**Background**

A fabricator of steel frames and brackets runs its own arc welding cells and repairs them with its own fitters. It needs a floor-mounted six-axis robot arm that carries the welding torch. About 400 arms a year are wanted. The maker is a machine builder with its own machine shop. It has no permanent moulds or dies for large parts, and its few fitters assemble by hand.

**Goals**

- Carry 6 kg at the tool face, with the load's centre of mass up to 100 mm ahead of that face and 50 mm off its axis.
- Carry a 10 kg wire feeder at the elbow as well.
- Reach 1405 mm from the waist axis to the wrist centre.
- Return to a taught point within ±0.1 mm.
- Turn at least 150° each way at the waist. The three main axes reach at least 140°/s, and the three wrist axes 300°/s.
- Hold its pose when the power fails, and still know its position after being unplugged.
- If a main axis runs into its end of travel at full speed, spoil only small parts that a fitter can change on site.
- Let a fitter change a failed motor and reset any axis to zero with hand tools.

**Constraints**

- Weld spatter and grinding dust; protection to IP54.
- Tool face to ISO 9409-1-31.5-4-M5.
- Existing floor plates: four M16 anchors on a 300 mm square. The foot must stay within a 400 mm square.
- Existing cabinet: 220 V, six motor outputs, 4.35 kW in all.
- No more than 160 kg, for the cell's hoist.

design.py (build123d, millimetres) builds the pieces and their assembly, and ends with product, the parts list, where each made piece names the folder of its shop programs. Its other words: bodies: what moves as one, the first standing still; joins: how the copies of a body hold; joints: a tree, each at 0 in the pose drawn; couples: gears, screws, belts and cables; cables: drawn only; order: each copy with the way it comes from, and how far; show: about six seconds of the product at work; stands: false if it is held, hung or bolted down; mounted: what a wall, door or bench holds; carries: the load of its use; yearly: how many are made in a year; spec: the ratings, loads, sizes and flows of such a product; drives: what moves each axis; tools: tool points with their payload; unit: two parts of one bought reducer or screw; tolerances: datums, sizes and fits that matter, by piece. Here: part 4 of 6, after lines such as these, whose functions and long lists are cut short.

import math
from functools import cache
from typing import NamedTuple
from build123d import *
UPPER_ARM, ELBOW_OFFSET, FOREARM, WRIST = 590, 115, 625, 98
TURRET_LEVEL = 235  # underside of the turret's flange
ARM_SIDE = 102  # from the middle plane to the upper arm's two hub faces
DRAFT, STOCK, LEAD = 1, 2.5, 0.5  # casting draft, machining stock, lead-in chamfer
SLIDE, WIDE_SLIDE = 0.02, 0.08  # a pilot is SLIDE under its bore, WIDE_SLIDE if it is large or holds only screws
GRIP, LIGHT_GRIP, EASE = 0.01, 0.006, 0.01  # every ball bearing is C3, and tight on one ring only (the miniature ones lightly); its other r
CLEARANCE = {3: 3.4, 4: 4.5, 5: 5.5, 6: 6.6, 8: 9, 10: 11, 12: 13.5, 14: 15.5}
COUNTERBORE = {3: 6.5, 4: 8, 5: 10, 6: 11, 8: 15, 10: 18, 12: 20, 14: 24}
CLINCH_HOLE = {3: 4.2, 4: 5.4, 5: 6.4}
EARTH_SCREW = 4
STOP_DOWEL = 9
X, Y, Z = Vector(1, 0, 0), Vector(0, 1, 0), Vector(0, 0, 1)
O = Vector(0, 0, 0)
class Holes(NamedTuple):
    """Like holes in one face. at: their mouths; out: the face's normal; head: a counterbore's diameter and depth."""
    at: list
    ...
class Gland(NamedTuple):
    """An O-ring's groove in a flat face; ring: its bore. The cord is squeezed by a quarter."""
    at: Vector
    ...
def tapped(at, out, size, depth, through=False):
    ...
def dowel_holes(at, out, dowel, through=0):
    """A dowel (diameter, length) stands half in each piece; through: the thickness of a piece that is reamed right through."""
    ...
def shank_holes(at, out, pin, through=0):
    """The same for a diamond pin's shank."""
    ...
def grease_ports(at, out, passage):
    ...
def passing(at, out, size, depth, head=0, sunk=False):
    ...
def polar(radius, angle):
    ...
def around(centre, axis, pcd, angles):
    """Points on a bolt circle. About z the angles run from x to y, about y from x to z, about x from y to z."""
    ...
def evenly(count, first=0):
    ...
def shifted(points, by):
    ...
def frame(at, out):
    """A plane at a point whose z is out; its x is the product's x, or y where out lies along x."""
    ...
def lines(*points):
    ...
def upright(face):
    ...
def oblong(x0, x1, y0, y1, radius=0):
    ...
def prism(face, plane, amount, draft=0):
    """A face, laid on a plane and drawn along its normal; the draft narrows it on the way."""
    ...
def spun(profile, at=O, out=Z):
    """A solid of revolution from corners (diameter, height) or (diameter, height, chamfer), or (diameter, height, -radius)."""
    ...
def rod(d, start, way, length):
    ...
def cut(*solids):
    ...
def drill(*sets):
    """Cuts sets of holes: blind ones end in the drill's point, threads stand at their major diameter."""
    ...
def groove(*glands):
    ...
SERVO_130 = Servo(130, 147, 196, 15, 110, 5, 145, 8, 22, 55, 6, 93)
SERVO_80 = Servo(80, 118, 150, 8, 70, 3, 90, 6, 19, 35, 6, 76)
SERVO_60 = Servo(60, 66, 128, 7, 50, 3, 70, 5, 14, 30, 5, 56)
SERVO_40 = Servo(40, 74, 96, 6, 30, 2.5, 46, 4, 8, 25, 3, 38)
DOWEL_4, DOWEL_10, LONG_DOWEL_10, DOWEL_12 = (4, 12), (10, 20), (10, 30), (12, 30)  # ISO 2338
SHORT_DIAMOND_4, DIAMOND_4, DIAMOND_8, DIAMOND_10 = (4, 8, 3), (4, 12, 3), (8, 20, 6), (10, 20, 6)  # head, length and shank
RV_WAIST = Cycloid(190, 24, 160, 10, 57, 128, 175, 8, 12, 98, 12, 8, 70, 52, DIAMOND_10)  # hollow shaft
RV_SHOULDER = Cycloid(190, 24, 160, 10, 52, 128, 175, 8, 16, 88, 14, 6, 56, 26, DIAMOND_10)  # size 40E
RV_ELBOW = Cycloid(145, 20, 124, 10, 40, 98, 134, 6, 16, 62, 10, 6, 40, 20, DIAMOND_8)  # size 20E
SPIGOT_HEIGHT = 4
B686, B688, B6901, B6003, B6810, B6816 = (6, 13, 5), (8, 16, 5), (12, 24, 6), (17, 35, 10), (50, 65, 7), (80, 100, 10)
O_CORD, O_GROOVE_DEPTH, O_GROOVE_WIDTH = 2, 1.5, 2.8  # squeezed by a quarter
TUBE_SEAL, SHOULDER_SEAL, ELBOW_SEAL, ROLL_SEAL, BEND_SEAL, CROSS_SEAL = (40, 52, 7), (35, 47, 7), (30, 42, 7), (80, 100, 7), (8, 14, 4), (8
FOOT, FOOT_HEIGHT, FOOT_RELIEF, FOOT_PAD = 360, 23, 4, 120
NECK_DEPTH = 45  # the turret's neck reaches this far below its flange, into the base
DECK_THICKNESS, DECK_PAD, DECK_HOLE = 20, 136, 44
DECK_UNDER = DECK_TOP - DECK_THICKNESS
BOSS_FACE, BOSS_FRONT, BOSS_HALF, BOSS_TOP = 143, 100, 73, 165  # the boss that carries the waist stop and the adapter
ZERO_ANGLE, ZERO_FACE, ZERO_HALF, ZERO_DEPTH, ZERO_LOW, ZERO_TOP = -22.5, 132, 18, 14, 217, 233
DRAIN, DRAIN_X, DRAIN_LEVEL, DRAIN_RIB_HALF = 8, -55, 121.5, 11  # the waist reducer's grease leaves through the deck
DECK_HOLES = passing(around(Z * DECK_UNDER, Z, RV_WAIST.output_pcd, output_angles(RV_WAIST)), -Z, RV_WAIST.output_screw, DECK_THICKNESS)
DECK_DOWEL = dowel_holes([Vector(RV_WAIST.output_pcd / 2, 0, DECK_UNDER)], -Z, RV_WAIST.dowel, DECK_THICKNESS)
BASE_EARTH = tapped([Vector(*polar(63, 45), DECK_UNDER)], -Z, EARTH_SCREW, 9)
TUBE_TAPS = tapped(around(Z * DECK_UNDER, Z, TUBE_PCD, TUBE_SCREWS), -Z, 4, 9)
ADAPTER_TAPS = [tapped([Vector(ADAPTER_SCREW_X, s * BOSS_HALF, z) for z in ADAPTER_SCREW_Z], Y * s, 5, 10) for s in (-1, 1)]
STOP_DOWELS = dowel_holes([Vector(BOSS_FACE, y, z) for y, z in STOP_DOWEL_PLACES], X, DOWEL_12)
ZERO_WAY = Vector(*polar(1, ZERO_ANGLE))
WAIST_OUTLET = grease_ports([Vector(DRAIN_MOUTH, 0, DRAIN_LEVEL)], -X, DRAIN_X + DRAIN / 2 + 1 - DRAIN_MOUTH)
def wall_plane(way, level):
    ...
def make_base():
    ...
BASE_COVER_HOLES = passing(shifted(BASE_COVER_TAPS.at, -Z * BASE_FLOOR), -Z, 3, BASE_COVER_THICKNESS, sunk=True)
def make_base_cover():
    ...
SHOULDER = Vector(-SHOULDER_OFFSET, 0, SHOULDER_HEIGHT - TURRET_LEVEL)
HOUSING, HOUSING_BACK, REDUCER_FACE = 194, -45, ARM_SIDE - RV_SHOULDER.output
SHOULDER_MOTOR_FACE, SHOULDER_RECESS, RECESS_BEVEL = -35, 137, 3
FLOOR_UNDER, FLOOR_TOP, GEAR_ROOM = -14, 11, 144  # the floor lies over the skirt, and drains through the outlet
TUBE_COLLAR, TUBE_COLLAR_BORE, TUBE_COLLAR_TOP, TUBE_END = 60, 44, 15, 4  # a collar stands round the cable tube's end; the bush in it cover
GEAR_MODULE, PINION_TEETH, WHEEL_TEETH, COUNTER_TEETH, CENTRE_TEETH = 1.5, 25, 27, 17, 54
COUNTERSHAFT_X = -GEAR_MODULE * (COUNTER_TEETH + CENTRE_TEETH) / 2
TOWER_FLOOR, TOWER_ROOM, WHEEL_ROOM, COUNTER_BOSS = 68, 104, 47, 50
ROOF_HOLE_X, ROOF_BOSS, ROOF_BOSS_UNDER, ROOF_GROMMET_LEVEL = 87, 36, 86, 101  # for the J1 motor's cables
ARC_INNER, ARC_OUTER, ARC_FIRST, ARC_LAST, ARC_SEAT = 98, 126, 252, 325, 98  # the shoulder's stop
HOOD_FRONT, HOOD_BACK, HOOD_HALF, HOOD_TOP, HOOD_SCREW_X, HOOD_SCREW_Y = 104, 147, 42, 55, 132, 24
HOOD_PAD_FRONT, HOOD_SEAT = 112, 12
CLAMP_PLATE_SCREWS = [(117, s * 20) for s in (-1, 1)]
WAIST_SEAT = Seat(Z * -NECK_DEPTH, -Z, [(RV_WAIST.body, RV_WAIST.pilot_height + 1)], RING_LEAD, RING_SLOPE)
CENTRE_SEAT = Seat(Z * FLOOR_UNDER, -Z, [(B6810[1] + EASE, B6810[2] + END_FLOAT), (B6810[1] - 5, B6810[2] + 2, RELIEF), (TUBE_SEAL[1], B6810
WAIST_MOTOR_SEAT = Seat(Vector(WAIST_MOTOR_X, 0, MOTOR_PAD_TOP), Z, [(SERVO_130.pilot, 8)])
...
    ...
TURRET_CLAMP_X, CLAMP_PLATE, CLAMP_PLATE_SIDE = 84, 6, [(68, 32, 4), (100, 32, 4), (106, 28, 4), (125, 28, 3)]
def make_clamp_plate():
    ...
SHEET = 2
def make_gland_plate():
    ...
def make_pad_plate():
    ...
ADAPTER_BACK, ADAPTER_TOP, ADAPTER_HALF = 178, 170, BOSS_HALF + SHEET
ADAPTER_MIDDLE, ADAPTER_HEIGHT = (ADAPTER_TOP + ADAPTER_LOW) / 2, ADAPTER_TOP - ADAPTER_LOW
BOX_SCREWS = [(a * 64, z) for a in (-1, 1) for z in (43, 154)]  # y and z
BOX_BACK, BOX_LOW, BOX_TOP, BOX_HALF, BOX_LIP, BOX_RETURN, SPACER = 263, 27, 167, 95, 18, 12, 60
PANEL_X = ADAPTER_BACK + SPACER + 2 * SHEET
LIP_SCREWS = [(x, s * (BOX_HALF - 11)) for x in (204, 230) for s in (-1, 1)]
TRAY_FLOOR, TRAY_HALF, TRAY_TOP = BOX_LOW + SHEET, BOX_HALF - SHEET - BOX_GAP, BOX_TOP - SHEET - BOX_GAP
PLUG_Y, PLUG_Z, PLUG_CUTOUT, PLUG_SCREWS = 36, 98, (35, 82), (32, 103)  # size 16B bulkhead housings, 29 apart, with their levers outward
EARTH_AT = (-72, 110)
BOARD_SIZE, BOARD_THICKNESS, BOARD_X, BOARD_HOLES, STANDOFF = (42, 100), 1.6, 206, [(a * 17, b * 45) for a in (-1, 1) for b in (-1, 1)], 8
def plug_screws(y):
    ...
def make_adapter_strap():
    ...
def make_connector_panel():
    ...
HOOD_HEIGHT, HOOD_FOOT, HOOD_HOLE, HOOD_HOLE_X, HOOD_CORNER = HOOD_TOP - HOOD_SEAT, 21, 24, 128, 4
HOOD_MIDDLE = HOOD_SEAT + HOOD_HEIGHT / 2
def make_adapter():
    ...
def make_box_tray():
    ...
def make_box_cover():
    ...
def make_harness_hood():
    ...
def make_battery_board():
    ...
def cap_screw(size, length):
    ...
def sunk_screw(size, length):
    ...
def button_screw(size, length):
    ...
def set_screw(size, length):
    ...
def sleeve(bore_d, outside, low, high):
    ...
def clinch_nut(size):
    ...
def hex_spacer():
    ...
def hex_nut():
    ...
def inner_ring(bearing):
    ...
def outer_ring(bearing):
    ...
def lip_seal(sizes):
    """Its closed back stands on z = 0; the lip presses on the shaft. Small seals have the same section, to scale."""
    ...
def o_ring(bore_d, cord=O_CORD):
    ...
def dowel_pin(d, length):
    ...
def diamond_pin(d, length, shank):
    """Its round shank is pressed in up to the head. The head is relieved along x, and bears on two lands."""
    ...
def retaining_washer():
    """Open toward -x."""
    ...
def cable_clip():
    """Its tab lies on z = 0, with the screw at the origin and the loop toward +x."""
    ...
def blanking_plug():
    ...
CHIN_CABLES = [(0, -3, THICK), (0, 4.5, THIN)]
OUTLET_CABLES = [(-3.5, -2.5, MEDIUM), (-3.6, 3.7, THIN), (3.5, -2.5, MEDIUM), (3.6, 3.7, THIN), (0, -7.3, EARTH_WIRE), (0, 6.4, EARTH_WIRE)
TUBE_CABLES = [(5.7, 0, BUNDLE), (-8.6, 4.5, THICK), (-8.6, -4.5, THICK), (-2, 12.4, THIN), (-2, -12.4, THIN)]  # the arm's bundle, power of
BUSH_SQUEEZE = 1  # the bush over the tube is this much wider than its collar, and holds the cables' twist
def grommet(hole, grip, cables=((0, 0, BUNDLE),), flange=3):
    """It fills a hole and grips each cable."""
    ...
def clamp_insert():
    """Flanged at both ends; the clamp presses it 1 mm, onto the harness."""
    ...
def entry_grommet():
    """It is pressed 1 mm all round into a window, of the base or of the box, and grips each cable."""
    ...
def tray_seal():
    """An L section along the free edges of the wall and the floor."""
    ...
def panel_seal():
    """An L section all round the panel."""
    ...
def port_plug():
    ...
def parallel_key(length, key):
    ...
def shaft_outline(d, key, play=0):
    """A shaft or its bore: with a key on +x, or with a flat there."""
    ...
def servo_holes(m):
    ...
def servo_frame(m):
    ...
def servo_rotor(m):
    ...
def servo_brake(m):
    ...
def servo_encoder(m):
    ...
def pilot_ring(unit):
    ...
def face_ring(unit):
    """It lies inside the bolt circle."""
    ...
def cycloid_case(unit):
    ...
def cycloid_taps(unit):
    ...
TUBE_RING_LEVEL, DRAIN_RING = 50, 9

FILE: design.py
def cycloid_carrier(unit):
    ring, top = face_ring(unit) + O_CORD, unit.output
    gland = [(ring + O_GROOVE_WIDTH, top), (ring + O_GROOVE_WIDTH, top - O_GROOVE_DEPTH), (ring - O_GROOVE_WIDTH, top - O_GROOVE_DEPTH), (ring - O_GROOVE_WIDTH, top)] * (unit is not RV_WAIST)
    outside = [(unit.carrier, -9), (unit.carrier, 4), (unit.carrier + 11, 4), (unit.carrier + 11, 22), (unit.carrier, 22), (unit.carrier, top, LEAD), *gland, (unit.spigot - SLIDE, top), (unit.spigot - SLIDE, top + SPIGOT_HEIGHT, LEAD)]
    if unit is RV_WAIST:
        way, low, high = TUBE_SEAL[0] + 0.3, TUBE_RING_LEVEL - O_GROOVE_WIDTH / 2, TUBE_RING_LEVEL + O_GROOVE_WIDTH / 2
        inside = [(way, top + SPIGOT_HEIGHT, LEAD), (way, high), (way + 2.7, high), (way + 2.7, low), (way, low), (way, 12.1), (58.1, 12.1), (58.1, -9)]
    else:
        inside = [(unit.bore, top + SPIGOT_HEIGHT), (unit.bore, -9)]
    drain = Holes([Vector(DRAIN_X, 0, top)], Z, DRAIN, top + 9, head=(DRAIN_RING + O_CORD + O_GROOVE_WIDTH, O_GROOVE_DEPTH))
    return turned_piece(outside + inside, cycloid_taps(unit), shank_holes([Vector(unit.output_pcd / 2, 0, top)], Z, unit.dowel), *[drain] * (unit is RV_WAIST))


def centre_gear():
    """The waist reducer's hollow input, with its key."""
    shoulder, end = -NECK_DEPTH - CENTRE_LEVEL, -NECK_DEPTH - FLOOR_UNDER - B6810[2]
    with BuildPart() as gear:
        add(spun([(42, end), (CENTRE_BORE + GRIP, end, LEAD), (CENTRE_BORE + GRIP, shoulder), (58, shoulder), (58, 12), (42, 12)]))
        add(prism(oblong(22, keyway_reach(CENTRE_BORE, CENTRE_KEY) - 0.3, -CENTRE_KEY / 2, CENTRE_KEY / 2), Plane.XY.offset(shoulder), -GEAR_WIDTH + 1))
    return gear.part


INPUT_WEB = 12


def input_gear(unit, motor, seal, motor_face):
    """Keyed on the motor's shaft and drawn against its end; motor_face counts from the case's mounting face."""
    mouth, end = motor_face + motor.pilot_height + 3, motor_face + motor.shaft_length
    with BuildPart() as gear:
        add(spun([(CLEARANCE[5], mouth), (seal[0], mouth, 1), (seal[0], end + INPUT_WEB, 1), (unit.bore - 2, end + INPUT_WEB), (unit.bore - 2, 2, LEAD), (COUNTERBORE[5], 2), (COUNTERBORE[5], end + INPUT_WEB), (CLEARANCE[5], end + INPUT_WEB)]))
        cut(prism(shaft_outline(motor.shaft, motor.key, SLIDE), Plane.XY.offset(mouth), end - mouth))
    return gear.part


ROLL_FACE = ROLL_SEAT_X - ROLL_OUTPUT_X
ROLL_CASE_TAPS = tapped(around(O, Z, ROLL_CASE_PCD, [-a for a in ROLL_CASE_ANGLES]), -Z, 5, ROLL_FLANGE_WIDTH, True)
ROLL_OUTPUT_TAPS = tapped(around(Z * ROLL_FACE, Z, ROLL_OUTPUT_PCD, evenly(6)), Z, 5, 11)
ROLL_GREASE = grease_ports([Z * (ROLL_FACE + 3)], Z, ROLL_FACE + 3 - 20)  # also the way to the wave generator's screw

ROLL_MOTOR_END, ROLL_WEB = ROLL_SEAT_X - BARREL_BACK + SERVO_60.shaft_length, 10  # a screw draws the wave generator's web against the motor's shaft


ROLL_CASE_GLAND = Gland(O, -Z, face_ring(RV_SHOULDER), O_CORD)  # inside the bolt circle


def roll_case():
    with BuildPart() as case:
        add(spun([(52.1, 0), (ROLL_FLANGE - SLIDE, 0, LEAD), (ROLL_FLANGE - SLIDE, ROLL_FLANGE_WIDTH, LEAD), (72, ROLL_FLANGE_WIDTH), (72, ROLL_FACE - 3, LEAD), (52.1, ROLL_FACE - 3), (52.1, 31.05), (60.1, 31.05), (60.1, 22.95), (52.1, 22.95)]))
        groove(ROLL_CASE_GLAND)
        drill(ROLL_CASE_TAPS)
    return case.part


def roll_output():
    return turned_piece([(49, 2), (52, 2), (52, 23), (60, 23), (60, 31), (52, 31), (52, ROLL_FACE, LEAD), (ROLL_SPIGOT, ROLL_FACE), (ROLL_SPIGOT, ROLL_FACE + 3, LEAD), (0, ROLL_FACE + 3), (0, 20), (49, 20)],
                        ROLL_OUTPUT_TAPS, ROLL_GREASE, shank_holes(shifted(ROLL_DOWELS[0].at, Z * ROLL_FACE), Z, DIAMOND_4))


def wave_generator(profile, bore_outline, low, high):
    with BuildPart() as generator:
        add(spun(profile))
        cut(prism(bore_outline, Plane.XY.offset(low), high - low))
    return generator.part


def roll_generator():
    mouth = ROLL_SEAT_X - BARREL_BACK + SERVO_60.pilot_height + 2
    web = ROLL_MOTOR_END + ROLL_WEB
    profile = [(CLEARANCE[5], mouth), (24, mouth, LEAD), (24, 3), (48.9, 3), (48.9, 12), (COUNTERBORE[5], 12), (COUNTERBORE[5], web), (CLEARANCE[5], web)]
    return wave_generator(profile, shaft_outline(SERVO_60.shaft, SERVO_60.key, SLIDE), mouth, ROLL_MOTOR_END)


BEND_FACE = BEND_CAP_SEAT - TILT_HUB_HALF
BEND_OUTPUT_TAPS = tapped(around(Z * BEND_FACE, Z, BEND_OUTPUT_PCD, [-a for a in BEND_OUTPUT_ANGLES[::-1]]), Z, 3, 9)


BEND_CAP_GLAND = Gland(O, -Z, 66)  # seals the cap


def bend_case():
    rim = BEND_OUTPUT + 0.1
    with BuildPart() as case:
        add(spun([(rim, 0), (BEND_UNIT - SLIDE, 0, 0.3), (BEND_UNIT - SLIDE, BEND_UNIT_WIDTH, 0.3), (rim, BEND_UNIT_WIDTH), (rim, 9.05), (rim + 4, 9.05), (rim + 4, 3.95), (rim, 3.95)]))
        groove(BEND_CAP_GLAND)
        drill(BEND_CAP_HOLES._replace(depth=BEND_UNIT_WIDTH))
    return case.part


def bend_output():
    return turned_piece([(43, 2), (BEND_OUTPUT, 2), (BEND_OUTPUT, 4), (BEND_OUTPUT + 4, 4), (BEND_OUTPUT + 4, 9), (BEND_OUTPUT, 9), (BEND_OUTPUT, BEND_FACE, 0.3), (BEND_SPIGOT - SLIDE, BEND_FACE), (BEND_SPIGOT - SLIDE, BEND_FACE + 1.8, 0.3),
                         (36, BEND_FACE + 1.8), (36, 14), (43, 14)], BEND_OUTPUT_TAPS, shank_holes(around(Z * BEND_FACE, Z, BEND_OUTPUT_PCD, [BEND_DOWEL_ANGLE]), Z, DIAMOND_4))


def bend_generator():
    low, high = BEND_GENERATOR
    return wave_generator([(0, low), (42.9, low), (42.9, 13), (14, 13), (14, high), (0, high)], shaft_outline(WRIST_SHAFT, 0, SLIDE), low, high)


TWIST_WIDTH = TWIST_UNIT_END - TILT_FRONT
TWIST_OUTPUT_TAPS = tapped(around(Z * (TWIST_WIDTH + FLANGE_GAP), Z, TWIST_OUTPUT_PCD, evenly(6)), Z, 3, 7)


def twist_case():
    holes = Holes(around(Z * TWIST_WIDTH, Z, TWIST_CASE_PCD, evenly(8, 22.5)), Z, CLEARANCE[3], TWIST_WIDTH, head=(6, 4))
    back = -TWIST_PILOT_DEPTH
    return turned_piece([(20, back), (TWIST_PILOT - SLIDE, back, LEAD), (TWIST_PILOT - SLIDE, 0), (TWIST_UNIT, 0, 0.3), (TWIST_UNIT, TWIST_WIDTH, LEAD), (54.1, TWIST_WIDTH), (54.1, 12.05), (57.1, 12.05), (57.1, 7.95), (46.1, 7.95), (46.1, back + 2), (20, back + 2)], holes)


def twist_output():
    """The hole in its middle is the way to the wave generator's screw; the flange and its O-ring close it."""
    face, hole = TWIST_WIDTH + FLANGE_GAP, COUNTERBORE[3]
    return turned_piece([(43, -7), (46, -7), (46, 8), (57, 8), (57, 12), (54, 12), (54, face, 0.3), (FLANGE_SPIGOT, face, 0.3), (FLANGE_SPIGOT, face - 2.5), (hole, face - 2.5), (hole, 9), (43, 9)],
                        TWIST_OUTPUT_TAPS, dowel_holes(around(Z * face, Z, TWIST_OUTPUT_PCD, [TWIST_DOWEL_ANGLE]), Z, SHORT_DIAMOND_4))


def twist_generator():
    web = TWIST_SHAFT_END + TWIST_WEB
    return wave_generator([(CLEARANCE[3], -7), (42.9, -7), (42.9, 2), (14, 2), (14, web), (CLEARANCE[3], web)], shaft_outline(WRIST_SHAFT, 0, SLIDE), -7, TWIST_SHAFT_END)


MITRE_TEETH, MITRE_MODULE, MITRE_HUB, MITRE_SCREW_Z = 20, 1, 16, 16.5
MITRE_TAP = tapped([Vector(0, MITRE_HUB / 2, MITRE_SCREW_Z)], Y, 3, 5, True)


def mitre_gear():
    """Its pitch cone's apex is the origin."""
    pitch = MITRE_TEETH * MITRE_MODULE / 2
    toe, slant = MITRE_FRONT / pitch, Vector(1, 0, -1).normalized()
    flank = [(0.92, -1.4), (0.88, -0.6), (0.72, 0), (0.53, 0.5), (0.29, 1)]  # half thickness and height of a tooth at the heel
    heel = [Vector(pitch, s * half, pitch) + slant * high for s in (1, -1) for half, high in flank[::s]]
    root, back = (Vector(pitch, 0, pitch) - slant * depth for depth in (1.25, 2.8))
    with BuildPart() as gear:
        add(spun([(0, root.Z * toe), (2 * root.X * toe, root.Z * toe), (2 * root.X, root.Z), (2 * back.X, back.Z), (MITRE_HUB, back.Z + 0.2), (MITRE_HUB, MITRE_BACK - 1, 0.3), (10.4, MITRE_BACK - 1), (10.4, MITRE_BACK), (0, MITRE_BACK)]))
        tooth = Solid.make_loft([Wire.make_polygon([p * f for p in heel]) for f in (toe + 0.02, 0.995)], True)
        add([tooth.rotate(Axis.Z, a) for a in evenly(MITRE_TEETH)])
        cut(rod(WRIST_SHAFT + SLIDE, O, Z, MITRE_BACK))
        cut_keyway(WRIST_SHAFT, WRIST_KEY, MITRE_BACK)
        drill(MITRE_TAP)
    return gear.part


def belt(span, driven_teeth):
    """It lies round the driven pulley at the origin and the motor's on +x."""
    def loop(extra):
        big, small = (pulley_outside(teeth) / 2 + extra for teeth in (driven_teeth, SMALL_PULLEY))
        angle = math.degrees(math.acos((big - small) / span))
        a, b, c, d = Vector(*polar(big, angle)), Vector(*polar(big, -angle)), Vector(*polar(small, -angle)) + X * span, Vector(*polar(small, angle)) + X * span
        return upright(Face(Wire([Edge.make_three_point_arc(a, (-big, 0), b), *lines(b, c), Edge.make_three_point_arc(c, (span + small, 0), d), *lines(d, a)])))
    return flat_piece((loop(BELT_BACK) - loop(0)).face(), BELT_WIDTH)


PLUG_HEIGHT, PLUG_INSIDE = 21, 14
PLUG_HOLES = passing([Vector(y, z - PLUG_Z, 4) for y, z in plug_screws(0)], Z, 4, 4)


def connector_gasket(thickness=1.5):
    w, h = PLUG_CUTOUT[0] / 2, PLUG_CUTOUT[1] / 2
    return flat_piece((oblong(-w - 3, w + 3, -h - 3, h + 3, 4) - oblong(-w, w, -h, h, 2)).face(), thickness)


def bulkhead_connector():
    """Its one locking lever lies open, toward +x."""
    w, h = PLUG_CUTOUT[0] / 2, PLUG_CUTOUT[1] / 2
    with BuildPart() as connector:
        extrude(oblong(-21.5, 21.5, -57, 57, 4), amount=4)
        add(prism(oblong(-21.5, 21.5, -46, 46, 4), Plane.XY, PLUG_HEIGHT))
        add(prism((oblong(-4, 35, -47.5, 47.5, 3) - oblong(-21.5, 32, -46, 46, 1.5)).face(), Plane.XY.offset(PLUG_HEIGHT - 10), 8))
        add(prism(oblong(-w + 0.5, w - 0.5, -h + 0.5, h - 0.5, 2), Plane.XY, -PLUG_INSIDE))
        cut(prism(oblong(-w - 1, w + 1, -h - 1, h + 1, 2), Plane.XY.offset(PLUG_HEIGHT), -6))
        cut(connector_gasket(1.2))
        with Locations(Plane.XY.offset(PLUG_HEIGHT - 6)), GridLocations(8, 10, 4, 8):
            Hole(1.5, 8)
        drill(PLUG_HOLES)
    return connector.part


# ================================================================ where things stand
TURRET_AT = Z * TURRET_LEVEL
J2 = TURRET_AT + SHOULDER
ARM_AT = J2 + Y * ARM_SIDE
J3 = J2 + Z * UPPER_ARM
J4 = J3 + ROLL
CONE_AT = J4 + X * (NOSE_END - CONE_GAP)
J5 = J4 - X * FOREARM
FLANGE_AT = J5 - X * (WRIST - FLANGE_HEIGHT)


def place(at, out=Z, x=None):
    return (Plane(at, x_dir=x, z_dir=out) if x else frame(at, out)).location


def over(holes, location, lift=0):
    """Places for the screws of a set of holes: lifted from each mouth, or down in its counterbore."""
    location = Location(location) if isinstance(location, Vector) else location
    return [location * place(p + holes.out * (lift - (holes.head[1] if holes.head else 0)), holes.out) for p in holes.at]


def threads(*sets):
    return [{"male": False, "d": h.d, "pitch": h.pitch, "from": tuple(p), "to": tuple(p - h.out * h.depth)} for h in sets for p in h.at]


WAIST_UNIT_AT = place(TURRET_AT + WAIST_SEAT.at, -Z)
CENTRE_TURN = 180 / CENTRE_TEETH
COUNTER_AT = TURRET_AT + X * COUNTERSHAFT_X
WAIST_MOTOR_AT = place(TURRET_AT + WAIST_MOTOR_SEAT.at, -Z)
PINION_AT = TURRET_AT + WAIST_MOTOR_SEAT.at - Z * (SERVO_130.pilot_height + 2 + PINION_LENGTH)
WHEEL_TOP = COUNTER_AT + Z * (TOWER_FLOOR + COUNTER_WHEEL[3])
SHOULDER_UNIT_AT, SHOULDER_MOTOR_AT = place(J2 + Y * REDUCER_FACE, Y), place(J2 + Y * SHOULDER_MOTOR_FACE, Y, -Z)
ELBOW_UNIT_AT, ELBOW_MOTOR_AT = place(J3 + Y * ELBOW_FACE, Y), place(J3, Y, -Z)
ROLL_UNIT_AT, ROLL_MOTOR_AT = place(J4 + X * ROLL_SEAT_X, -X), place(J4 + X * BARREL_BACK, -X, -Y)
ROLL_SHAFT_AT = place(J4 + X * ROLL_OUTPUT_X, -X)
BEND_UNIT_AT, TWIST_UNIT_AT = place(J5 + Y * BEND_CAP_SEAT, -Y), place(J5 - X * TILT_FRONT, -X)
WRIST_MOTORS_AT = [place(J5 + Vector(x, s * WRIST_MOTOR_FACE, 0), Y * s, Z) for x, s in MOTOR_SIDES]
MOTOR_PLATES_AT = [place(J5 + Vector(x, s * WRIST_MOTOR_FACE, 0), Y * s, X * -s) for x, s in MOTOR_SIDES]
MOTOR_PULLEYS_AT = [place(J5 + Vector(x, s * (TRACK_LEVEL - PULLEY_COLLAR), 0), Y * s, Z) for x, s in MOTOR_SIDES]
BEND_PULLEY_AT, CROSS_PULLEY_AT = place(J5 + Y * PULLEY_TOP, -Y), place(J5 - Y * PULLEY_TOP, Y)
TRUNNION_AT = place(J5 - Y * MITRE_BACK, -Y)
CROSS_GEAR_AT, TWIST_GEAR_AT = place(J5, -Y), place(J5, -X) * Rot(0, 0, 180 / MITRE_TEETH)
BEND_SHAFT_AT, CROSS_SHAFT_AT, TWIST_SHAFT_AT = place(J5 + Y * BEND_SHAFT_FOOT, Y), CROSS_GEAR_AT * Pos(0, 0, MITRE_FRONT), TWIST_GEAR_AT * Pos(0, 0, MITRE_FRONT)
WRIST_KEYS_AT = [shaft * place(Vector(KEYSEAT_FLOOR, 0, level), X, Z) for shaft, keys in ((BEND_SHAFT_AT, BEND_SHAFT_KEYS), (CROSS_SHAFT_AT, CROSS_SHAFT_KEYS), (TWIST_SHAFT_AT, TWIST_SHAFT_KEYS)) for level in keys]
FRONT_COVER_AT, BACK_COVER_AT = (place(J5 + Y * s * FORK_SIDE, Y * s) for s in (-1, 1))
HATCH_AT = place(J5 + Vector(HATCH_X, 0, HATCH_SEAT))
STOPS_AT = {name: Location(at) * STOPS[name].seat.location for name, at in (("shoulder stop", TURRET_AT), ("shoulder dog", ARM_AT), ("elbow stop", ARM_AT), ("elbow dog", J3))}
CLAMPS_AT = [place(ARM_AT + Vector(x, level, z), Y, Vector(*polar(1, lean)).rotate(Axis.X, 90)) for (x, z), lean, level, spacing in ARM_PADS]
CLAMP_PLATE_AT = TURRET_AT + Z * HOOD_SEAT
TURRET_CLAMP_AT = place(CLAMP_PLATE_AT + Vector(TURRET_CLAMP_X, 0, CLAMP_PLATE), Z, Y)
ROOF_GROMMET_AT = TURRET_AT + Vector(ROOF_HOLE_X, 0, ROOF_GROMMET_LEVEL)
GLAND_AT = J3 + HARNESS_INLET.at[0]
WAIST_STOP_AT, ZERO_BLOCK_AT = place(X * BOSS_FACE, X), wall_plane(ZERO_WAY, ZERO_FACE).location * Pos(0, ZERO_LOW)
BUFFERS_AT = [place(Vector(BOSS_FACE + STOP_DEPTH / 2, s * STOP_HEAD_HALF, BUFFER_LEVEL), Y * s) for s in (-1, 1)]
TUBE_AT = place(Z * (DECK_UNDER - TUBE_FLANGE_THICKNESS))
RINGS_AT = [place(ARM_AT + centre + Y * HUB_THICKNESS, Y) for centre, unit in HUBS]
SERVICE_AT = Location(J3) * SERVICE_SEAT.location
FIXED_CLIP_AT = SERVICE_AT * place(Vector(CLIP_SCREW_X, 0, CLIP_TAB - CLIP_SEAT_DEPTH), -Z)
MOVING_CLIP_AT = ROLL_SHAFT_AT * place(MOVING_CLIP_TAP.at[0], Y, Z)
BELT_LEVEL = TRACK_LEVEL + (TRACK_WIDTH - BELT_WIDTH) / 2
PLUGS_AT = [place(Vector(PANEL_X, s * PLUG_Y, PLUG_Z), X, Y * s) for s in (-1, 1)]
BOARD_AT = Vector(BOARD_X, 0, TRAY_FLOOR + STANDOFF)
EARTH_STUD_AT = Vector(PANEL_X, *EARTH_AT)
EARTHS_AT = {"base": over(BASE_EARTH, O)[0], "turret": place(TURRET_AT + TURRET_EARTH.at[0] + Z * TURRET_EARTH.depth), "upper arm": over(ARM_EARTH, ARM_AT)[0], "elbow": over(ELBOW_EARTH, J3)[0], "forearm": over(FORK_EARTH, J5)[0]}
GREASE_PLUGS_AT = [*over(WAIST_GREASE, TURRET_AT), *over(SHOULDER_GREASE, TURRET_AT), *over(HUB_GREASE, ARM_AT), *over(ELBOW_GREASE, J3),
                   *over(WAIST_OUTLET, O), *over(ROLL_GREASE, ROLL_UNIT_AT), *over(MITRE_GREASE, J5, -1)]
CAPS_AT = [place(ARM_AT + seat.at + Y * CAP_RIM, -Y) for seat in CAP_SEATS]
HOOD_GROMMET_AT = TURRET_AT + Vector(HOOD_HOLE_X, HOOD_HALF, HOOD_MIDDLE)


def stop_screws(name):
    return over(STOPS[name].screw_holes, STOPS_AT[name])


def stop_dowels_at(name, casting_at, dowel):
    return dowel, over(STOPS[name].dowels, casting_at, STOP_DOWEL - dowel[1] / 2)


def set_screw_at(hub, z, length):
    return [hub * place(Vector(0, WRIST_SHAFT / 2 + length, z), Y)]


def ring_at(gland, location):
    return location * place(gland.at + gland.out * (gland.cord / 2 - gland.depth), gland.out)


def seated_ring(gland, location):
    return ring_at(gland, location) * o_ring(gland.ring, gland.cord)


PULLEY_SCREW_Z = PULLEY_TAP.at[0].Z
CAP, SUNK, BUTTON, SET = "Cap screw", "Countersunk screw", "Button screw", "Set screw"
# joint: body, kind, size, length, places. Every screw in a drive, a joint or the box's walls goes in with thread-locking sealant, which is not listed as a join
BOLTED = {
    "deck": ("base", CAP, 12, 35, over(DECK_HOLES, O)),
    "tube": ("base", CAP, 4, 10, over(TUBE_TAPS, O, TUBE_FLANGE_THICKNESS)),
    "base cover": ("base", SUNK, 3, 8, over(BASE_COVER_HOLES, Z * FOOT_RELIEF)),
    "waist stop": ("base", CAP, 12, 35, over(WAIST_STOP_HOLES, WAIST_STOP_AT)),
    "front buffer": ("base", BUTTON, 5, 10, [BUFFERS_AT[0] * Pos(0, 0, BUFFER_PLATE)]),
    "back buffer": ("base", BUTTON, 5, 10, [BUFFERS_AT[1] * Pos(0, 0, BUFFER_PLATE)]),
    "zero block": ("base", CAP, 4, 16, over(ZERO_HOLES, ZERO_BLOCK_AT)),
    "adapter front": ("base", BUTTON, 5, 12, over(ADAPTER_TAPS[0], O, 2 * SHEET)),
    "adapter back": ("base", BUTTON, 5, 12, over(ADAPTER_TAPS[1], O, 2 * SHEET)),
    "panel": ("base", BUTTON, 5, 10, [place(Vector(PANEL_X, y, z), X) for y, z in BOX_SCREWS]),
    "connectors": ("base", CAP, 4, 10, [p for at in PLUGS_AT for p in over(PLUG_HOLES, at)]),
    "board": ("base", CAP, 3, 8, [place(BOARD_AT + Vector(x, y, BOARD_THICKNESS)) for x, y in BOARD_HOLES]),
    "box": ("base", CAP, 4, 8, [place(Vector(x, y, BOX_LOW), -Z) for x, y in LIP_SCREWS]),
    "waist case": ("turret", CAP, 8, 40, over(WAIST_TAPS, TURRET_AT, RV_WAIST.flange_height)),
    "waist dog": ("turret", CAP, 8, 20, over(WAIST_DOG_HOLES, TURRET_AT)),
    "waist motor": ("turret", CAP, 8, 30, over(WAIST_MOTOR_TAPS, TURRET_AT, SERVO_130.flange)),
    "pinion": ("waist rotor", CAP, 5, 16, [place(PINION_AT - Z * END_WASHER_THICKNESS, -Z)]),
    "counter wheel": ("countershaft", CAP, 5, 12, [place(WHEEL_TOP + Z * END_WASHER_THICKNESS)]),
    "hood": ("turret", BUTTON, 5, 10, [place(TURRET_AT + p + Z * (HOOD_SEAT + SHEET)) for p in HOOD_TAPS.at]),
    "clamp plate": ("turret", CAP, 5, 16, [place(CLAMP_PLATE_AT + Vector(x, y, CLAMP_PLATE)) for x, y in CLAMP_PLATE_SCREWS]),
    "turret clamp": ("turret", CAP, 6, 30, over(clamp_holes(ARM_PADS[0][3]), TURRET_CLAMP_AT)),
    "shoulder case": ("turret", CAP, 8, 40, over(SHOULDER_TAPS, TURRET_AT, RV_SHOULDER.flange_height)),
    "shoulder motor": ("turret", CAP, 8, 30, over(SHOULDER_MOTOR_TAPS, TURRET_AT, SERVO_130.flange)),
    "shoulder input": ("shoulder rotor", CAP, 5, 25, [SHOULDER_MOTOR_AT * Pos(0, 0, SERVO_130.shaft_length + INPUT_WEB)]),
    "shoulder stop": ("turret", SUNK, 8, 30, stop_screws("shoulder stop")),
    "shoulder hub": ("upper arm", CAP, 14, 50, [place(ARM_AT + p + Y * (HUB_THICKNESS + PRESSURE_RING), Y) for p in HUB_HOLES[0].at]),
    "elbow hub": ("upper arm", CAP, 10, 40, [place(ARM_AT + p + Y * (HUB_THICKNESS + PRESSURE_RING), Y) for p in HUB_HOLES[1].at]),
    "shoulder dog": ("upper arm", SUNK, 8, 35, stop_screws("shoulder dog")),
    "elbow stop": ("upper arm", SUNK, 6, 40, stop_screws("elbow stop")),
    "clamps": ("upper arm", CAP, 6, 35, [p for at, pad in zip(CLAMPS_AT, ARM_PADS) for p in over(clamp_holes(pad[3]), at)]),
    "elbow case": ("elbow", CAP, 6, 35, over(ELBOW_TAPS, J3, RV_ELBOW.flange_height)),

    "elbow motor": ("elbow", CAP, 6, 20, over(ELBOW_MOTOR_TAPS, J3, SERVO_80.flange)),
    "elbow input": ("elbow rotor", CAP, 5, 25, [ELBOW_MOTOR_AT * Pos(0, 0, SERVO_80.shaft_length + INPUT_WEB)]),
    "elbow dog": ("elbow", SUNK, 6, 40, stop_screws("elbow dog")),
    "gland": ("elbow", CAP, 4, 8, over(LOW_PAD_TAPS, J3, SHEET)),
    "pad": ("elbow", BUTTON, 5, 10, over(TOP_PAD_TAPS, J3, SHEET)),
    "roll case": ("elbow", CAP, 5, 45, over(ROLL_CASE_HOLES, J3)),
    "roll motor": ("elbow", CAP, 5, 16, over(ROLL_MOTOR_TAPS, J3, SERVO_60.flange)),
    "roll input": ("roll rotor", CAP, 5, 20, [ROLL_UNIT_AT * Pos(0, 0, ROLL_MOTOR_END + ROLL_WEB)]),
    "fixed clip": ("elbow", CAP, 4, 8, over(FIXED_CLIP_TAP, J3, CLIP_TAB)),
    "service cover": ("elbow", SUNK, 3, 8, over(SERVICE_HOLES, SERVICE_AT)),
    "moving clip": ("forearm", CAP, 4, 6, over(MOVING_CLIP_TAP, ROLL_SHAFT_AT, CLIP_TAB)),
    "roll output": ("forearm", CAP, 5, 16, over(ROLL_OUTPUT_TAPS, ROLL_UNIT_AT, ROLL_PLATE)),
    "cone": ("forearm", CAP, 6, 35, over(CONE_TAPS, CONE_AT, ROLL_LENGTH - ROLL_HEAD)),
    "collar": ("forearm", CAP, 5, 20, over(FORK_TAPS, J5, CONE_LENGTH - POCKET_FRONT)),
    "bend case": ("forearm", CAP, 3, 22, over(BEND_TAPS, J5, BEND_UNIT_WIDTH + BEND_CAP_PLATE)),
    "bend motor": ("forearm", CAP, 4, 10, over(servo_holes(SERVO_40), WRIST_MOTORS_AT[0])),
    "twist motor": ("forearm", CAP, 4, 10, over(servo_holes(SERVO_40), WRIST_MOTORS_AT[1])),
    "bend plate": ("forearm", CAP, 4, 12, over(PLATE_TAPS[0], J5, PLATE_THICKNESS)),
    "twist plate": ("forearm", CAP, 4, 12, over(PLATE_TAPS[1], J5, PLATE_THICKNESS)),
    "front cover": ("forearm", CAP, 4, 16, over(COVER_TAPS, J5, COVER_SEAT)),
    "back cover": ("forearm", CAP, 4, 20, [place(J5 + Vector(x, EAR_UNDER, z), -Y) for x, z in INNER_COVER_SCREWS]),
    "hatch": ("forearm", SUNK, 3, 8, over(HATCH_HOLES, HATCH_AT)),
    "bend output": ("tilt", CAP, 3, 16, over(BEND_OUTPUT_HOLES, J5)),
    "trunnion": ("tilt", CAP, 3, 20, over(TRUNNION_HOLES, TRUNNION_AT)),
    "twist case": ("tilt", CAP, 3, 22, over(TWIST_TAPS, J5, TWIST_WIDTH - 4)),
    "twist input": ("twist input", CAP, 3, 10, [TWIST_UNIT_AT * Pos(0, 0, TWIST_SHAFT_END + TWIST_WEB)]),
    "flange": ("flange", CAP, 3, 8, over(FLANGE_HOLES, place(FLANGE_AT, -X))),
    "bend motor pulley": ("bend rotor", SET, 3, 4, set_screw_at(MOTOR_PULLEYS_AT[0], PULLEY_SCREW_Z, 4)),
    "twist motor pulley": ("twist rotor", SET, 3, 4, set_screw_at(MOTOR_PULLEYS_AT[1], PULLEY_SCREW_Z, 4)),
    "bend pulley": ("bend input", SET, 3, 4, set_screw_at(BEND_PULLEY_AT, PULLEY_SCREW_Z, 4)),
    "cross pulley": ("cross shaft", SET, 3, 4, set_screw_at(CROSS_PULLEY_AT, PULLEY_SCREW_Z, 4)),
    "cross gear": ("cross shaft", SET, 3, 4, set_screw_at(CROSS_GEAR_AT, MITRE_SCREW_Z, 4)),
    "twist gear": ("twist input", SET, 3, 4, set_screw_at(TWIST_GEAR_AT, MITRE_SCREW_Z, 4)),
    **{f"{body} earth": (body, CAP, EARTH_SCREW, 6, [at]) for body, at in EARTHS_AT.items()},  # each bears on bare metal, masked from the paint, and takes ring lugs, which are left out
}
SCREW_KINDS = {CAP: (cap_screw, "ISO4762"), SUNK: (sunk_screw, "ISO10642"), BUTTON: (button_screw, "ISO7380"), SET: (set_screw, "ISO4026")}
SCREW_PLACES, SCREW_NAMES = {}, {}
for joint, (body, *screw, places) in BOLTED.items():
    before = SCREW_PLACES.setdefault(tuple(screw), [])
    SCREW_NAMES[joint] = ["{} M{}x{}-{}".format(*screw, len(before) + k + 1) for k in range(len(places))]
    before += places


def screws(kind, size, length):
    screw = SCREW_KINDS[kind][0](size, length)
    return [p * screw for p in SCREW_PLACES[kind, size, length]]


# joint: body, the copy that holds the dowels, their size, and their middles; each stands out along its z into the other piece, and a diamond pin's x lies along the radius
DOWELLED = {
    "deck": ("base", "Waist reducer output-1", RV_WAIST.dowel, over(DECK_DOWEL, O, -DECK_THICKNESS)),
    "waist stop": ("base", "Base-1", DOWEL_12, over(STOP_DOWELS, O)),
    "waist dog": ("turret", "Turret-1", DOWEL_10, over(DOG_DOWELS, TURRET_AT)),
    "shoulder stop": ("turret", "Turret-1", *stop_dowels_at("shoulder stop", TURRET_AT, DOWEL_12)),
    "shoulder dog": ("upper arm", "Upper arm-1", *stop_dowels_at("shoulder dog", ARM_AT, DOWEL_12)),
    "elbow stop": ("upper arm", "Upper arm-1", *stop_dowels_at("elbow stop", ARM_AT, LONG_DOWEL_10)),
    "elbow dog": ("elbow", "Elbow housing-1", *stop_dowels_at("elbow dog", J3, LONG_DOWEL_10)),
    "shoulder hub": ("upper arm", "Shoulder reducer output-1", RV_SHOULDER.dowel, [place(ARM_AT + p, Y) for p in HUB_DOWELS[0].at]),
    "elbow hub": ("upper arm", "Elbow reducer output-1", RV_ELBOW.dowel, [place(ARM_AT + p, Y) for p in HUB_DOWELS[1].at]),
    "roll output": ("forearm", "Roll reducer output-1", DIAMOND_4, [ROLL_SHAFT_AT * place(p, Z, p) for p in ROLL_DOWELS[0].at]),
    "cone": ("forearm", "Forearm cone-1", DOWEL_4, over(CONE_DOWELS[0], CONE_AT)),
    "collar": ("forearm", "Wrist fork-1", DOWEL_4, over(FORK_DOWEL, J5)),
    "bend output": ("tilt", "Bend reducer output-1", DIAMOND_4, [place(J5 + p, -Y, p - Y * p.Y) for p in TILT_DOWEL.at]),
    "flange": ("flange", "Tool flange-1", SHORT_DIAMOND_4, [place(FLANGE_AT, -X) * Rot(0, 0, TWIST_DOWEL_ANGLE) * place(X * TWIST_OUTPUT_PCD / 2, -Z)]),
}


def dowel_name(d, length, shank=0):
    return f"{'Diamond pin' if shank else 'Dowel'} {d}x{length}"


DOWEL_PLACES, DOWEL_NAMES = {}, {}
for joint, (body, seat, dowel, places) in DOWELLED.items():
    before = DOWEL_PLACES.setdefault(dowel, [])
    DOWEL_NAMES[joint] = [f"{dowel_name(*dowel)}-{len(before) + k + 1}" for k in range(len(places))]
    before += places


def dowels(sizes, shape=dowel_pin):
    pin = shape(*sizes)
    return [p * Pos(0, 0, -sizes[1] / 2) * pin for p in DOWEL_PLACES[sizes]]


BEARINGS = {
    "6003": (B6003, [place(COUNTER_AT + Z * (FLOOR_UNDER + 4)), place(COUNTER_AT + Z * (TOWER_FLOOR - B6003[2]))]),
    "6810": (B6810, [place(TURRET_AT + Z * FLOOR_UNDER), place(J5 - Y * FORK_GAP, -Y)]),
    "6816": (B6816, [place(J4 + X * ROLL_BEARING_X, -X)]),
    "686": (B686, [place(J5 + Y * BEND_SHAFT_FOOT, Y)]),
    "688": (B688, [place(J5 + Y * (BEND_CAP_SEAT + BEND_CAP_LOW), Y), TRUNNION_AT, TRUNNION_AT * Pos(0, 0, TRUNNION_LENGTH - B688[2])]),
    "6901": (B6901, [place(J5 - X * x, -X) for x in TWIST_BEARINGS]),
}


def rings(number, ring):
    sizes, places = BEARINGS[number]
    shape = ring(sizes)
    return [p * shape for p in places]


if __name__ == "__main__":
    frame_130, rotor_130, brake_130, encoder_130 = servo_frame(SERVO_130), servo_rotor(SERVO_130), servo_brake(SERVO_130), servo_encoder(SERVO_130)
    frame_40, rotor_40, brake_40, encoder_40 = servo_frame(SERVO_40), servo_rotor(SERVO_40), servo_brake(SERVO_40), servo_encoder(SERVO_40)
    end_washer, small_pulley, motor_plate, mitre, connector, spacer = make_end_washer(), make_small_pulley(), make_motor_plate(), mitre_gear(), bulkhead_connector(), hex_spacer()
    long_clamp, short_clamp, shoulder_buffer, elbow_buffer = make_long_clamp(), make_short_clamp(), make_shoulder_buffer(), make_elbow_buffer()
    nut_4, nut_5, standoff, case_ring = clinch_nut(4), clinch_nut(5), sleeve(3, CLINCH_HOLE[3], 0, STANDOFF), o_ring(pilot_ring(RV_WAIST))
    insert, plug, entry, flange_gasket = clamp_insert(), port_plug(), entry_grommet(), connector_gasket()
    waist_buffer, buffer_plate, strap, clip = make_waist_buffer(), make_buffer_plate(), make_adapter_strap(), cable_clip()
    wrist_key, large_face_ring, chin_grommet = parallel_key(WRIST_KEY_LENGTH, WRIST_KEY), o_ring(face_ring(RV_SHOULDER)), grommet(CABLE_HOLE, 6, CHIN_CABLES)
    face_ring_level, keyed_down = O_CORD / 2 - O_GROOVE_DEPTH, Rot(0, 0, 90)
    assembly = Compound(children=[
        Location() * make_base(),  # Base-1
        place(Z * FOOT_RELIEF) * make_base_cover(),  # Base cover-1
        TUBE_AT * make_cable_tube(),  # Cable tube-1
        TUBE_AT * make_tube_liner(),  # Tube liner-1
        WAIST_STOP_AT * make_waist_stop(),  # Waist stop-1
        *[p * buffer_plate for p in BUFFERS_AT],  # Buffer plate
        *[p * Pos(0, 0, BUFFER_PLATE) * waist_buffer for p in BUFFERS_AT],  # Waist buffer
        ZERO_BLOCK_AT * make_zero_block(),  # Zero block-1
        *[place(X * x, X) * entry for x in (BOSS_FACE - 10, ADAPTER_BACK - 6)],  # Cable entry
        place(Vector(ADAPTER_BACK, 0, ADAPTER_MIDDLE), -X, -Y) * make_adapter(),  # Adapter-1
        *[place(Y * y, -Y) * strap for y in (-ADAPTER_HALF, ADAPTER_HALF + SHEET)],  # Adapter strap
        place(Vector(PANEL_X, 0, TRAY_FLOOR)) * make_box_tray(),  # Box tray-1
        *[place(Vector(ADAPTER_BACK + SHEET, y, z), X) * spacer for y, z in BOX_SCREWS],  # Spacer
        place(X * (PANEL_X - SHEET), X) * make_connector_panel(),  # Connector panel-1
        place(Vector((ADAPTER_BACK + BOX_BACK) / 2, 0, BOX_TOP), -Z) * make_box_cover(),  # Box cover-1
        PLUGS_AT[0] * connector,  # Power connector-1
        PLUGS_AT[1] * connector,  # Signal connector-1
        *[p * flange_gasket for p in PLUGS_AT],  # Connector gasket
        Location() * tray_seal(),  # Tray seal-1
        Location() * panel_seal(),  # Panel seal-1
        place(BOARD_AT) * make_battery_board(),  # Battery board-1
        *[place(Vector(BOARD_X + x, y, TRAY_FLOOR)) * standoff for x, y in BOARD_HOLES],  # Standoff
        place(EARTH_STUD_AT, -X) * turned_piece([(0, 0), (5, 0), (5, 12, 0.6), (0, 12)]),  # Earth stud-1
        place(EARTH_STUD_AT - X * SHEET, -X) * hex_nut(),  # Earth nut-1
        *[place(Vector(ADAPTER_BACK - SHEET, y, z), -X) * nut_5 for y, z in BOX_SCREWS],  # Clinch nut M5
        *[place(Vector(x, y, TRAY_FLOOR + SHEET)) * nut_4 for x, y in LIP_SCREWS],  # Clinch nut M4
        *[place(Vector(PANEL_X - SHEET, y, z), -X) * nut_4 for at in (-PLUG_Y, PLUG_Y) for y, z in plug_screws(at)],  # Clinch nut M4
        # waist
        place(TURRET_AT) * make_turret(),  # Turret-1
        place(TURRET_AT) * make_waist_dog(),  # Waist dog-1
        WAIST_UNIT_AT * cycloid_case(RV_WAIST),  # Waist reducer case-1
        WAIST_UNIT_AT * cycloid_carrier(RV_WAIST),  # Waist reducer output-1
        WAIST_UNIT_AT * Rot(0, 0, -CENTRE_TURN) * centre_gear(),  # Waist reducer input-1
        place(TURRET_AT + Z * CENTRE_LEVEL) * Rot(0, 0, CENTRE_TURN) * make_centre_wheel(),  # Centre wheel-1
        place(COUNTER_AT + Z * COUNTER_LEVEL) * make_countershaft(),  # Countershaft-1
        BEARINGS["6003"][1][0] * Pos(0, 0, B6003[2]) * make_bearing_spacer(),  # Bearing spacer-1
        place(COUNTER_AT + Vector(WHEEL_BORE / 2 - KEY_DEPTH[WHEEL_KEY][0], 0, COUNTER_LEVEL + COUNTER_KEY_AT), X, Z) * parallel_key(COUNTER_KEY_LENGTH, WHEEL_KEY),  # Key-1
        place(WHEEL_TOP, -Z) * make_counter_wheel(),  # Counter wheel-1
        place(PINION_AT) * make_waist_pinion(),  # Waist pinion-1
        *[p * end_washer for p in (place(PINION_AT, -Z), place(WHEEL_TOP))],  # End washer
        *[p * frame_130 for p in (WAIST_MOTOR_AT, SHOULDER_MOTOR_AT)],  # Motor 130 stator
        *[p * rotor_130 for p in (WAIST_MOTOR_AT, SHOULDER_MOTOR_AT)],  # Motor 130 rotor
        *[p * brake_130 for p in (WAIST_MOTOR_AT, SHOULDER_MOTOR_AT)],  # Motor 130 brake
        *[p * encoder_130 for p in (WAIST_MOTOR_AT, SHOULDER_MOTOR_AT)],  # Motor 130 encoder
        place(TURRET_AT + Z * (FLOOR_UNDER + CENTRE_SEAT.steps[2][1]), -Z) * lip_seal(TUBE_SEAL),  # Tube seal-1
        WAIST_UNIT_AT * Pos(0, 0, TUBE_RING_LEVEL) * o_ring(TUBE_SEAL[0] - 1),  # Tube O-ring-1
        WAIST_UNIT_AT * Pos(DRAIN_X, 0, RV_WAIST.output + face_ring_level) * o_ring(DRAIN_RING),  # Drain O-ring-1
        *[p * Pos(0, 0, -RV_WAIST.pilot_height / 2) * case_ring for p in (WAIST_UNIT_AT, SHOULDER_UNIT_AT)],  # Large case O-ring
        *[p * plug for p in GREASE_PLUGS_AT],  # Grease plug
        place(TURRET_AT + Vector(HOOD_BACK, 0, HOOD_MIDDLE), -X, -Y) * make_harness_hood(),  # Harness hood-1
        place(HOOD_GROMMET_AT, Y) * grommet(HOOD_HOLE, SHEET + 1),  # Hood grommet-1
        place(TURRET_AT + Z * TUBE_COLLAR_TOP) * grommet(TUBE_COLLAR_BORE + BUSH_SQUEEZE, TUBE_COLLAR_TOP - TUBE_END - LINER_LIP - 1, TUBE_CABLES),  # Tube bush-1
        place(CLAMP_PLATE_AT) * make_clamp_plate(),  # Clamp plate-1
        # shoulder
        SHOULDER_UNIT_AT * cycloid_case(RV_SHOULDER),  # Shoulder reducer case-1
        SHOULDER_UNIT_AT * cycloid_carrier(RV_SHOULDER),  # Shoulder reducer output-1
        SHOULDER_UNIT_AT * keyed_down * input_gear(RV_SHOULDER, SERVO_130, SHOULDER_SEAL, SHOULDER_MOTOR_FACE - REDUCER_FACE),  # Shoulder reducer input-1
        place(TURRET_AT + SHOULDER_SEAL_SEAT.at + Y * 3, Y) * lip_seal(SHOULDER_SEAL),  # Shoulder seal-1
        *[p * large_face_ring for p in (SHOULDER_UNIT_AT * Pos(0, 0, RV_SHOULDER.output + face_ring_level), ring_at(ROLL_CASE_GLAND, ROLL_UNIT_AT))],  # Large face O-ring
        *[p * chin_grommet for p in (place(TURRET_AT + CHIN_HOLE, CHIN_WAY, CHIN_WAY.cross(-Y)), place(ROOF_GROMMET_AT))],  # Chin grommet
        STOPS_AT["shoulder stop"] * make_shoulder_stop(),  # Shoulder stop-1
        *[STOPS_AT["shoulder stop"] * Rot(0, 0, a) * shoulder_buffer for a in (-ARC_LAST, -ARC_FIRST - BUFFER_ANGLE)],  # Shoulder buffer
        # upper arm
        place(ARM_AT) * make_upper_arm(),  # Upper arm-1
        RINGS_AT[0] * make_shoulder_ring(),  # Shoulder ring-1
        RINGS_AT[1] * make_elbow_ring(),  # Elbow ring-1
        CAPS_AT[0] * make_shoulder_cap(),  # Shoulder cap-1
        CAPS_AT[1] * make_elbow_cap(),  # Elbow cap-1
        CAPS_AT[0] * Pos(0, 0, CAP_RING_LEVEL) * o_ring(cap_ring(SHOULDER_CAP)),  # Shoulder cap O-ring-1
        CAPS_AT[1] * Pos(0, 0, CAP_RING_LEVEL) * o_ring(cap_ring(ELBOW_CAP)),  # Elbow cap O-ring-1
        STOPS_AT["shoulder dog"] * make_shoulder_dog(),  # Shoulder dog-1
        STOPS_AT["elbow stop"] * make_elbow_stop(),  # Elbow stop-1
        *[STOPS_AT["elbow stop"] * Rot(0, 0, a) * elbow_buffer for a in (ELBOW_STOP[2], ELBOW_STOP[3] - BUFFER_ANGLE)],  # Elbow buffer
        *[p * short_clamp for p in (*CLAMPS_AT[::3], TURRET_CLAMP_AT)],  # Short clamp

        *[p * long_clamp for p in CLAMPS_AT[1:3]],  # Long clamp
        *[p * insert for p in (*CLAMPS_AT, TURRET_CLAMP_AT)],  # Clamp insert
        # elbow
        place(J3) * make_elbow_housing(),  # Elbow housing-1
        ELBOW_UNIT_AT * cycloid_case(RV_ELBOW),  # Elbow reducer case-1
        ELBOW_UNIT_AT * cycloid_carrier(RV_ELBOW),  # Elbow reducer output-1
        ELBOW_UNIT_AT * keyed_down * input_gear(RV_ELBOW, SERVO_80, ELBOW_SEAL, -ELBOW_FACE),  # Elbow reducer input-1
        ELBOW_UNIT_AT * Pos(0, 0, -RV_ELBOW.pilot_height / 2) * o_ring(pilot_ring(RV_ELBOW)),  # Small case O-ring-1
        ELBOW_UNIT_AT * Pos(0, 0, RV_ELBOW.output + face_ring_level) * o_ring(face_ring(RV_ELBOW)),  # Small face O-ring-1
        ELBOW_MOTOR_AT * servo_frame(SERVO_80),  # Motor 80 stator-1
        ELBOW_MOTOR_AT * servo_rotor(SERVO_80),  # Motor 80 rotor-1
        ELBOW_MOTOR_AT * servo_brake(SERVO_80),  # Motor 80 brake-1
        ELBOW_MOTOR_AT * servo_encoder(SERVO_80),  # Motor 80 encoder-1
        place(J3 + Y * 8, Y) * lip_seal(ELBOW_SEAL),  # Elbow seal-1
        STOPS_AT["elbow dog"] * make_elbow_dog(),  # Elbow dog-1
        place(GLAND_AT, Y) * make_gland_plate(),  # Gland plate-1
        place(J3 + Vector(TOP_PAD[0], TOP_PAD_FACE + SHEET, TOP_PAD[1]), -Y) * make_pad_plate(),  # Pad plate-1
        place(GLAND_AT + Y * SHEET, Y) * grommet(INLET_HOLE, 6, flange=1),  # Gland grommet-1
        place(J3 + HARNESS_OUTLET.at[0], X) * grommet(CABLE_HOLE, 6, OUTLET_CABLES),  # Outlet grommet-1
        SERVICE_AT * make_service_cover(),  # Service cover-1
        *[p * clip for p in (FIXED_CLIP_AT, MOVING_CLIP_AT)],  # Cable clip
        # forearm
        ROLL_UNIT_AT * roll_case(),  # Roll reducer case-1
        ROLL_UNIT_AT * roll_output(),  # Roll reducer output-1
        ROLL_UNIT_AT * Rot(0, 0, 180) * roll_generator(),  # Roll wave generator-1
        ROLL_MOTOR_AT * servo_frame(SERVO_60),  # Motor 60 stator-1
        ROLL_MOTOR_AT * servo_rotor(SERVO_60),  # Motor 60 rotor-1
        ROLL_MOTOR_AT * servo_brake(SERVO_60),  # Motor 60 brake-1
        ROLL_MOTOR_AT * servo_encoder(SERVO_60),  # Motor 60 encoder-1
        seated_ring(ROLL_MOTOR_GLAND, place(J3)),  # Roll motor O-ring-1
        ROLL_SHAFT_AT * make_roll_shaft(),  # Roll shaft-1
        place(J4 + X * (NOSE_END + 1), X) * lip_seal(ROLL_SEAL),  # Roll seal-1
        place(CONE_AT) * make_forearm_cone(),  # Forearm cone-1
        # wrist
        place(J5) * make_wrist_fork(),  # Wrist fork-1
        HATCH_AT * make_hatch(),  # Hatch-1
        over(FORK_ZERO_HOLE, J5)[0] * blanking_plug(),  # Zero plug-1
        FRONT_COVER_AT * make_front_cover(),  # Front cover-1
        BACK_COVER_AT * make_back_cover(),  # Back cover-1
        FRONT_COVER_AT * make_front_gasket(),  # Front gasket-1
        BACK_COVER_AT * make_back_gasket(),  # Back gasket-1
        *[p * frame_40 for p in WRIST_MOTORS_AT],  # Motor 40 stator
        *[p * rotor_40 for p in WRIST_MOTORS_AT],  # Motor 40 rotor
        *[p * brake_40 for p in WRIST_MOTORS_AT],  # Motor 40 brake
        *[p * encoder_40 for p in WRIST_MOTORS_AT],  # Motor 40 encoder
        *[p * motor_plate for p in MOTOR_PLATES_AT],  # Motor plate
        *[p * small_pulley for p in (*MOTOR_PULLEYS_AT, CROSS_PULLEY_AT)],  # Small pulley
        BEND_PULLEY_AT * make_large_pulley(),  # Large pulley-1
        place(J5 + Y * BELT_LEVEL, Y) * belt(BEND_MOTOR_X, LARGE_PULLEY),  # Bend belt-1
        place(J5 - Y * BELT_LEVEL, -Y) * belt(TWIST_MOTOR_X, SMALL_PULLEY),  # Twist belt-1
        BEND_UNIT_AT * bend_case(),  # Bend reducer case-1
        BEND_UNIT_AT * bend_output(),  # Bend reducer output-1
        BEND_UNIT_AT * bend_generator(),  # Bend wave generator-1
        place(J5 + Y * BEND_CAP_SEAT, Y) * make_bend_cap(),  # Bend cap-1
        BEND_SHAFT_AT * make_bend_shaft(),  # Bend shaft-1
        BEND_UNIT_AT * Pos(0, 0, BEND_GENERATOR[1]) * retaining_washer(),  # Retaining washer-1
        seated_ring(BEND_CAP_GLAND, BEND_UNIT_AT),  # Bend O-ring-1
        place(J5 + Y * (BEND_CAP_SEAT + BEND_CAP_TOP), -Y) * lip_seal(BEND_SEAL),  # Bend seal-1
        place(J5) * make_tilt_housing(),  # Tilt housing-1
        seated_ring(TILT_GLANDS["Bend output"], place(J5)),  # Bend output O-ring-1
        seated_ring(TILT_GLANDS["Trunnion"], place(J5)),  # Trunnion O-ring-1
        seated_ring(TILT_GLANDS["Twist case"], place(J5)),  # Twist case O-ring-1
        TRUNNION_AT * make_trunnion(),  # Trunnion-1
        place(J5 - Y * (MITRE_BACK + TRUNNION_TOP), Y) * lip_seal(CROSS_SEAL),  # Cross seal-1
        CROSS_SHAFT_AT * make_cross_shaft(),  # Cross shaft-1
        TWIST_SHAFT_AT * make_twist_shaft(),  # Twist shaft-1
        *[p * wrist_key for p in WRIST_KEYS_AT],  # Wrist key
        *[p * mitre for p in (CROSS_GEAR_AT, TWIST_GEAR_AT)],  # Mitre gear
        TWIST_UNIT_AT * twist_case(),  # Twist reducer case-1
        TWIST_UNIT_AT * twist_output(),  # Twist reducer output-1
        TWIST_UNIT_AT * Rot(0, 0, 180 / MITRE_TEETH) * twist_generator(),  # Twist wave generator-1
        place(FLANGE_AT, -X) * make_tool_flange(),  # Tool flange-1
        seated_ring(FLANGE_GLAND, place(FLANGE_AT, -X)),  # Flange O-ring-1
        # bearings, dowels and screws
        *rings("6003", inner_ring),  # Bearing 6003 inner ring
        *rings("6003", outer_ring),  # Bearing 6003 outer ring
        *rings("6810", inner_ring),  # Bearing 6810 inner ring
        *rings("6810", outer_ring),  # Bearing 6810 outer ring
        *rings("6816", inner_ring),  # Bearing 6816 inner ring
        *rings("6816", outer_ring),  # Bearing 6816 outer ring
        *rings("686", inner_ring),  # Bearing 686 inner ring
        *rings("686", outer_ring),  # Bearing 686 outer ring
        *rings("688", inner_ring),  # Bearing 688 inner ring
        *rings("688", outer_ring),  # Bearing 688 outer ring
        *rings("6901", inner_ring),  # Bearing 6901 inner ring
        *rings("6901", outer_ring),  # Bearing 6901 outer ring
        *dowels(SHORT_DIAMOND_4, diamond_pin),  # Diamond pin 4x8
        *dowels(DIAMOND_4, diamond_pin),  # Diamond pin 4x12
        *dowels(DIAMOND_8, diamond_pin),  # Diamond pin 8x20
        *dowels(DIAMOND_10, diamond_pin),  # Diamond pin 10x20
        *dowels(DOWEL_4),  # Dowel 4x12
        *dowels(DOWEL_10),  # Dowel 10x20
        *dowels(LONG_DOWEL_10),  # Dowel 10x30
        *dowels(DOWEL_12),  # Dowel 12x30
        *screws(BUTTON, 5, 10),  # Button screw M5x10
        *screws(BUTTON, 5, 12),  # Button screw M5x12
        *screws(CAP, 3, 8),  # Cap screw M3x8
        *screws(CAP, 3, 10),  # Cap screw M3x10
        *screws(CAP, 3, 16),  # Cap screw M3x16
        *screws(CAP, 3, 20),  # Cap screw M3x20
        *screws(CAP, 3, 22),  # Cap screw M3x22
        *screws(CAP, 4, 6),  # Cap screw M4x6
        *screws(CAP, 4, 8),  # Cap screw M4x8
        *screws(CAP, 4, 10),  # Cap screw M4x10
        *screws(CAP, 4, 12),  # Cap screw M4x12
        *screws(CAP, 4, 16),  # Cap screw M4x16
        *screws(CAP, 4, 20),  # Cap screw M4x20
        *screws(CAP, 5, 12),  # Cap screw M5x12
        *screws(CAP, 5, 16),  # Cap screw M5x16
        *screws(CAP, 5, 20),  # Cap screw M5x20
        *screws(CAP, 5, 25),  # Cap screw M5x25
        *screws(CAP, 5, 45),  # Cap screw M5x45
        *screws(CAP, 6, 20),  # Cap screw M6x20
        *screws(CAP, 6, 30),  # Cap screw M6x30
        *screws(CAP, 6, 35),  # Cap screw M6x35
        *screws(CAP, 8, 20),  # Cap screw M8x20
        *screws(CAP, 8, 30),  # Cap screw M8x30
        *screws(CAP, 8, 40),  # Cap screw M8x40
        *screws(CAP, 10, 40),  # Cap screw M10x40
        *screws(CAP, 12, 35),  # Cap screw M12x35
        *screws(CAP, 14, 50),  # Cap screw M14x50
        *screws(SUNK, 3, 8),  # Countersunk screw M3x8
        *screws(SUNK, 6, 40),  # Countersunk screw M6x40
        *screws(SUNK, 8, 30),  # Countersunk screw M8x30
        *screws(SUNK, 8, 35),  # Countersunk screw M8x35
        *screws(SET, 3, 4),  # Set screw M3x4
    ])


# ================================================================ cables
def way(*stops):
    """Stations (body, point, direction) along a line with rounded corners; a stop is (body, point) or (body, point, radius)."""
    points, stations = [stop[1] for stop in stops], []
    for k, (body, p, *radius) in enumerate(stops):
        before, after = (p - points[k - 1]).normalized() if k else None, (points[k + 1] - p).normalized() if k < len(stops) - 1 else None
        if radius:
            half = math.radians(before.get_angle(after)) / 2
            run, inward = radius[0] * math.tan(half), (after - before).normalized()
            stations += [(body, p - before * run, before), (body, p + inward * radius[0] * (1 / math.cos(half) - 1), (before + after).normalized()), (body, p + after * run, after)]
        else:
            stations.append((body, p, after or before))
    return [s for s, last in zip(stations, [None] + stations) if not last or (s[1] - last[1]).length > 1]
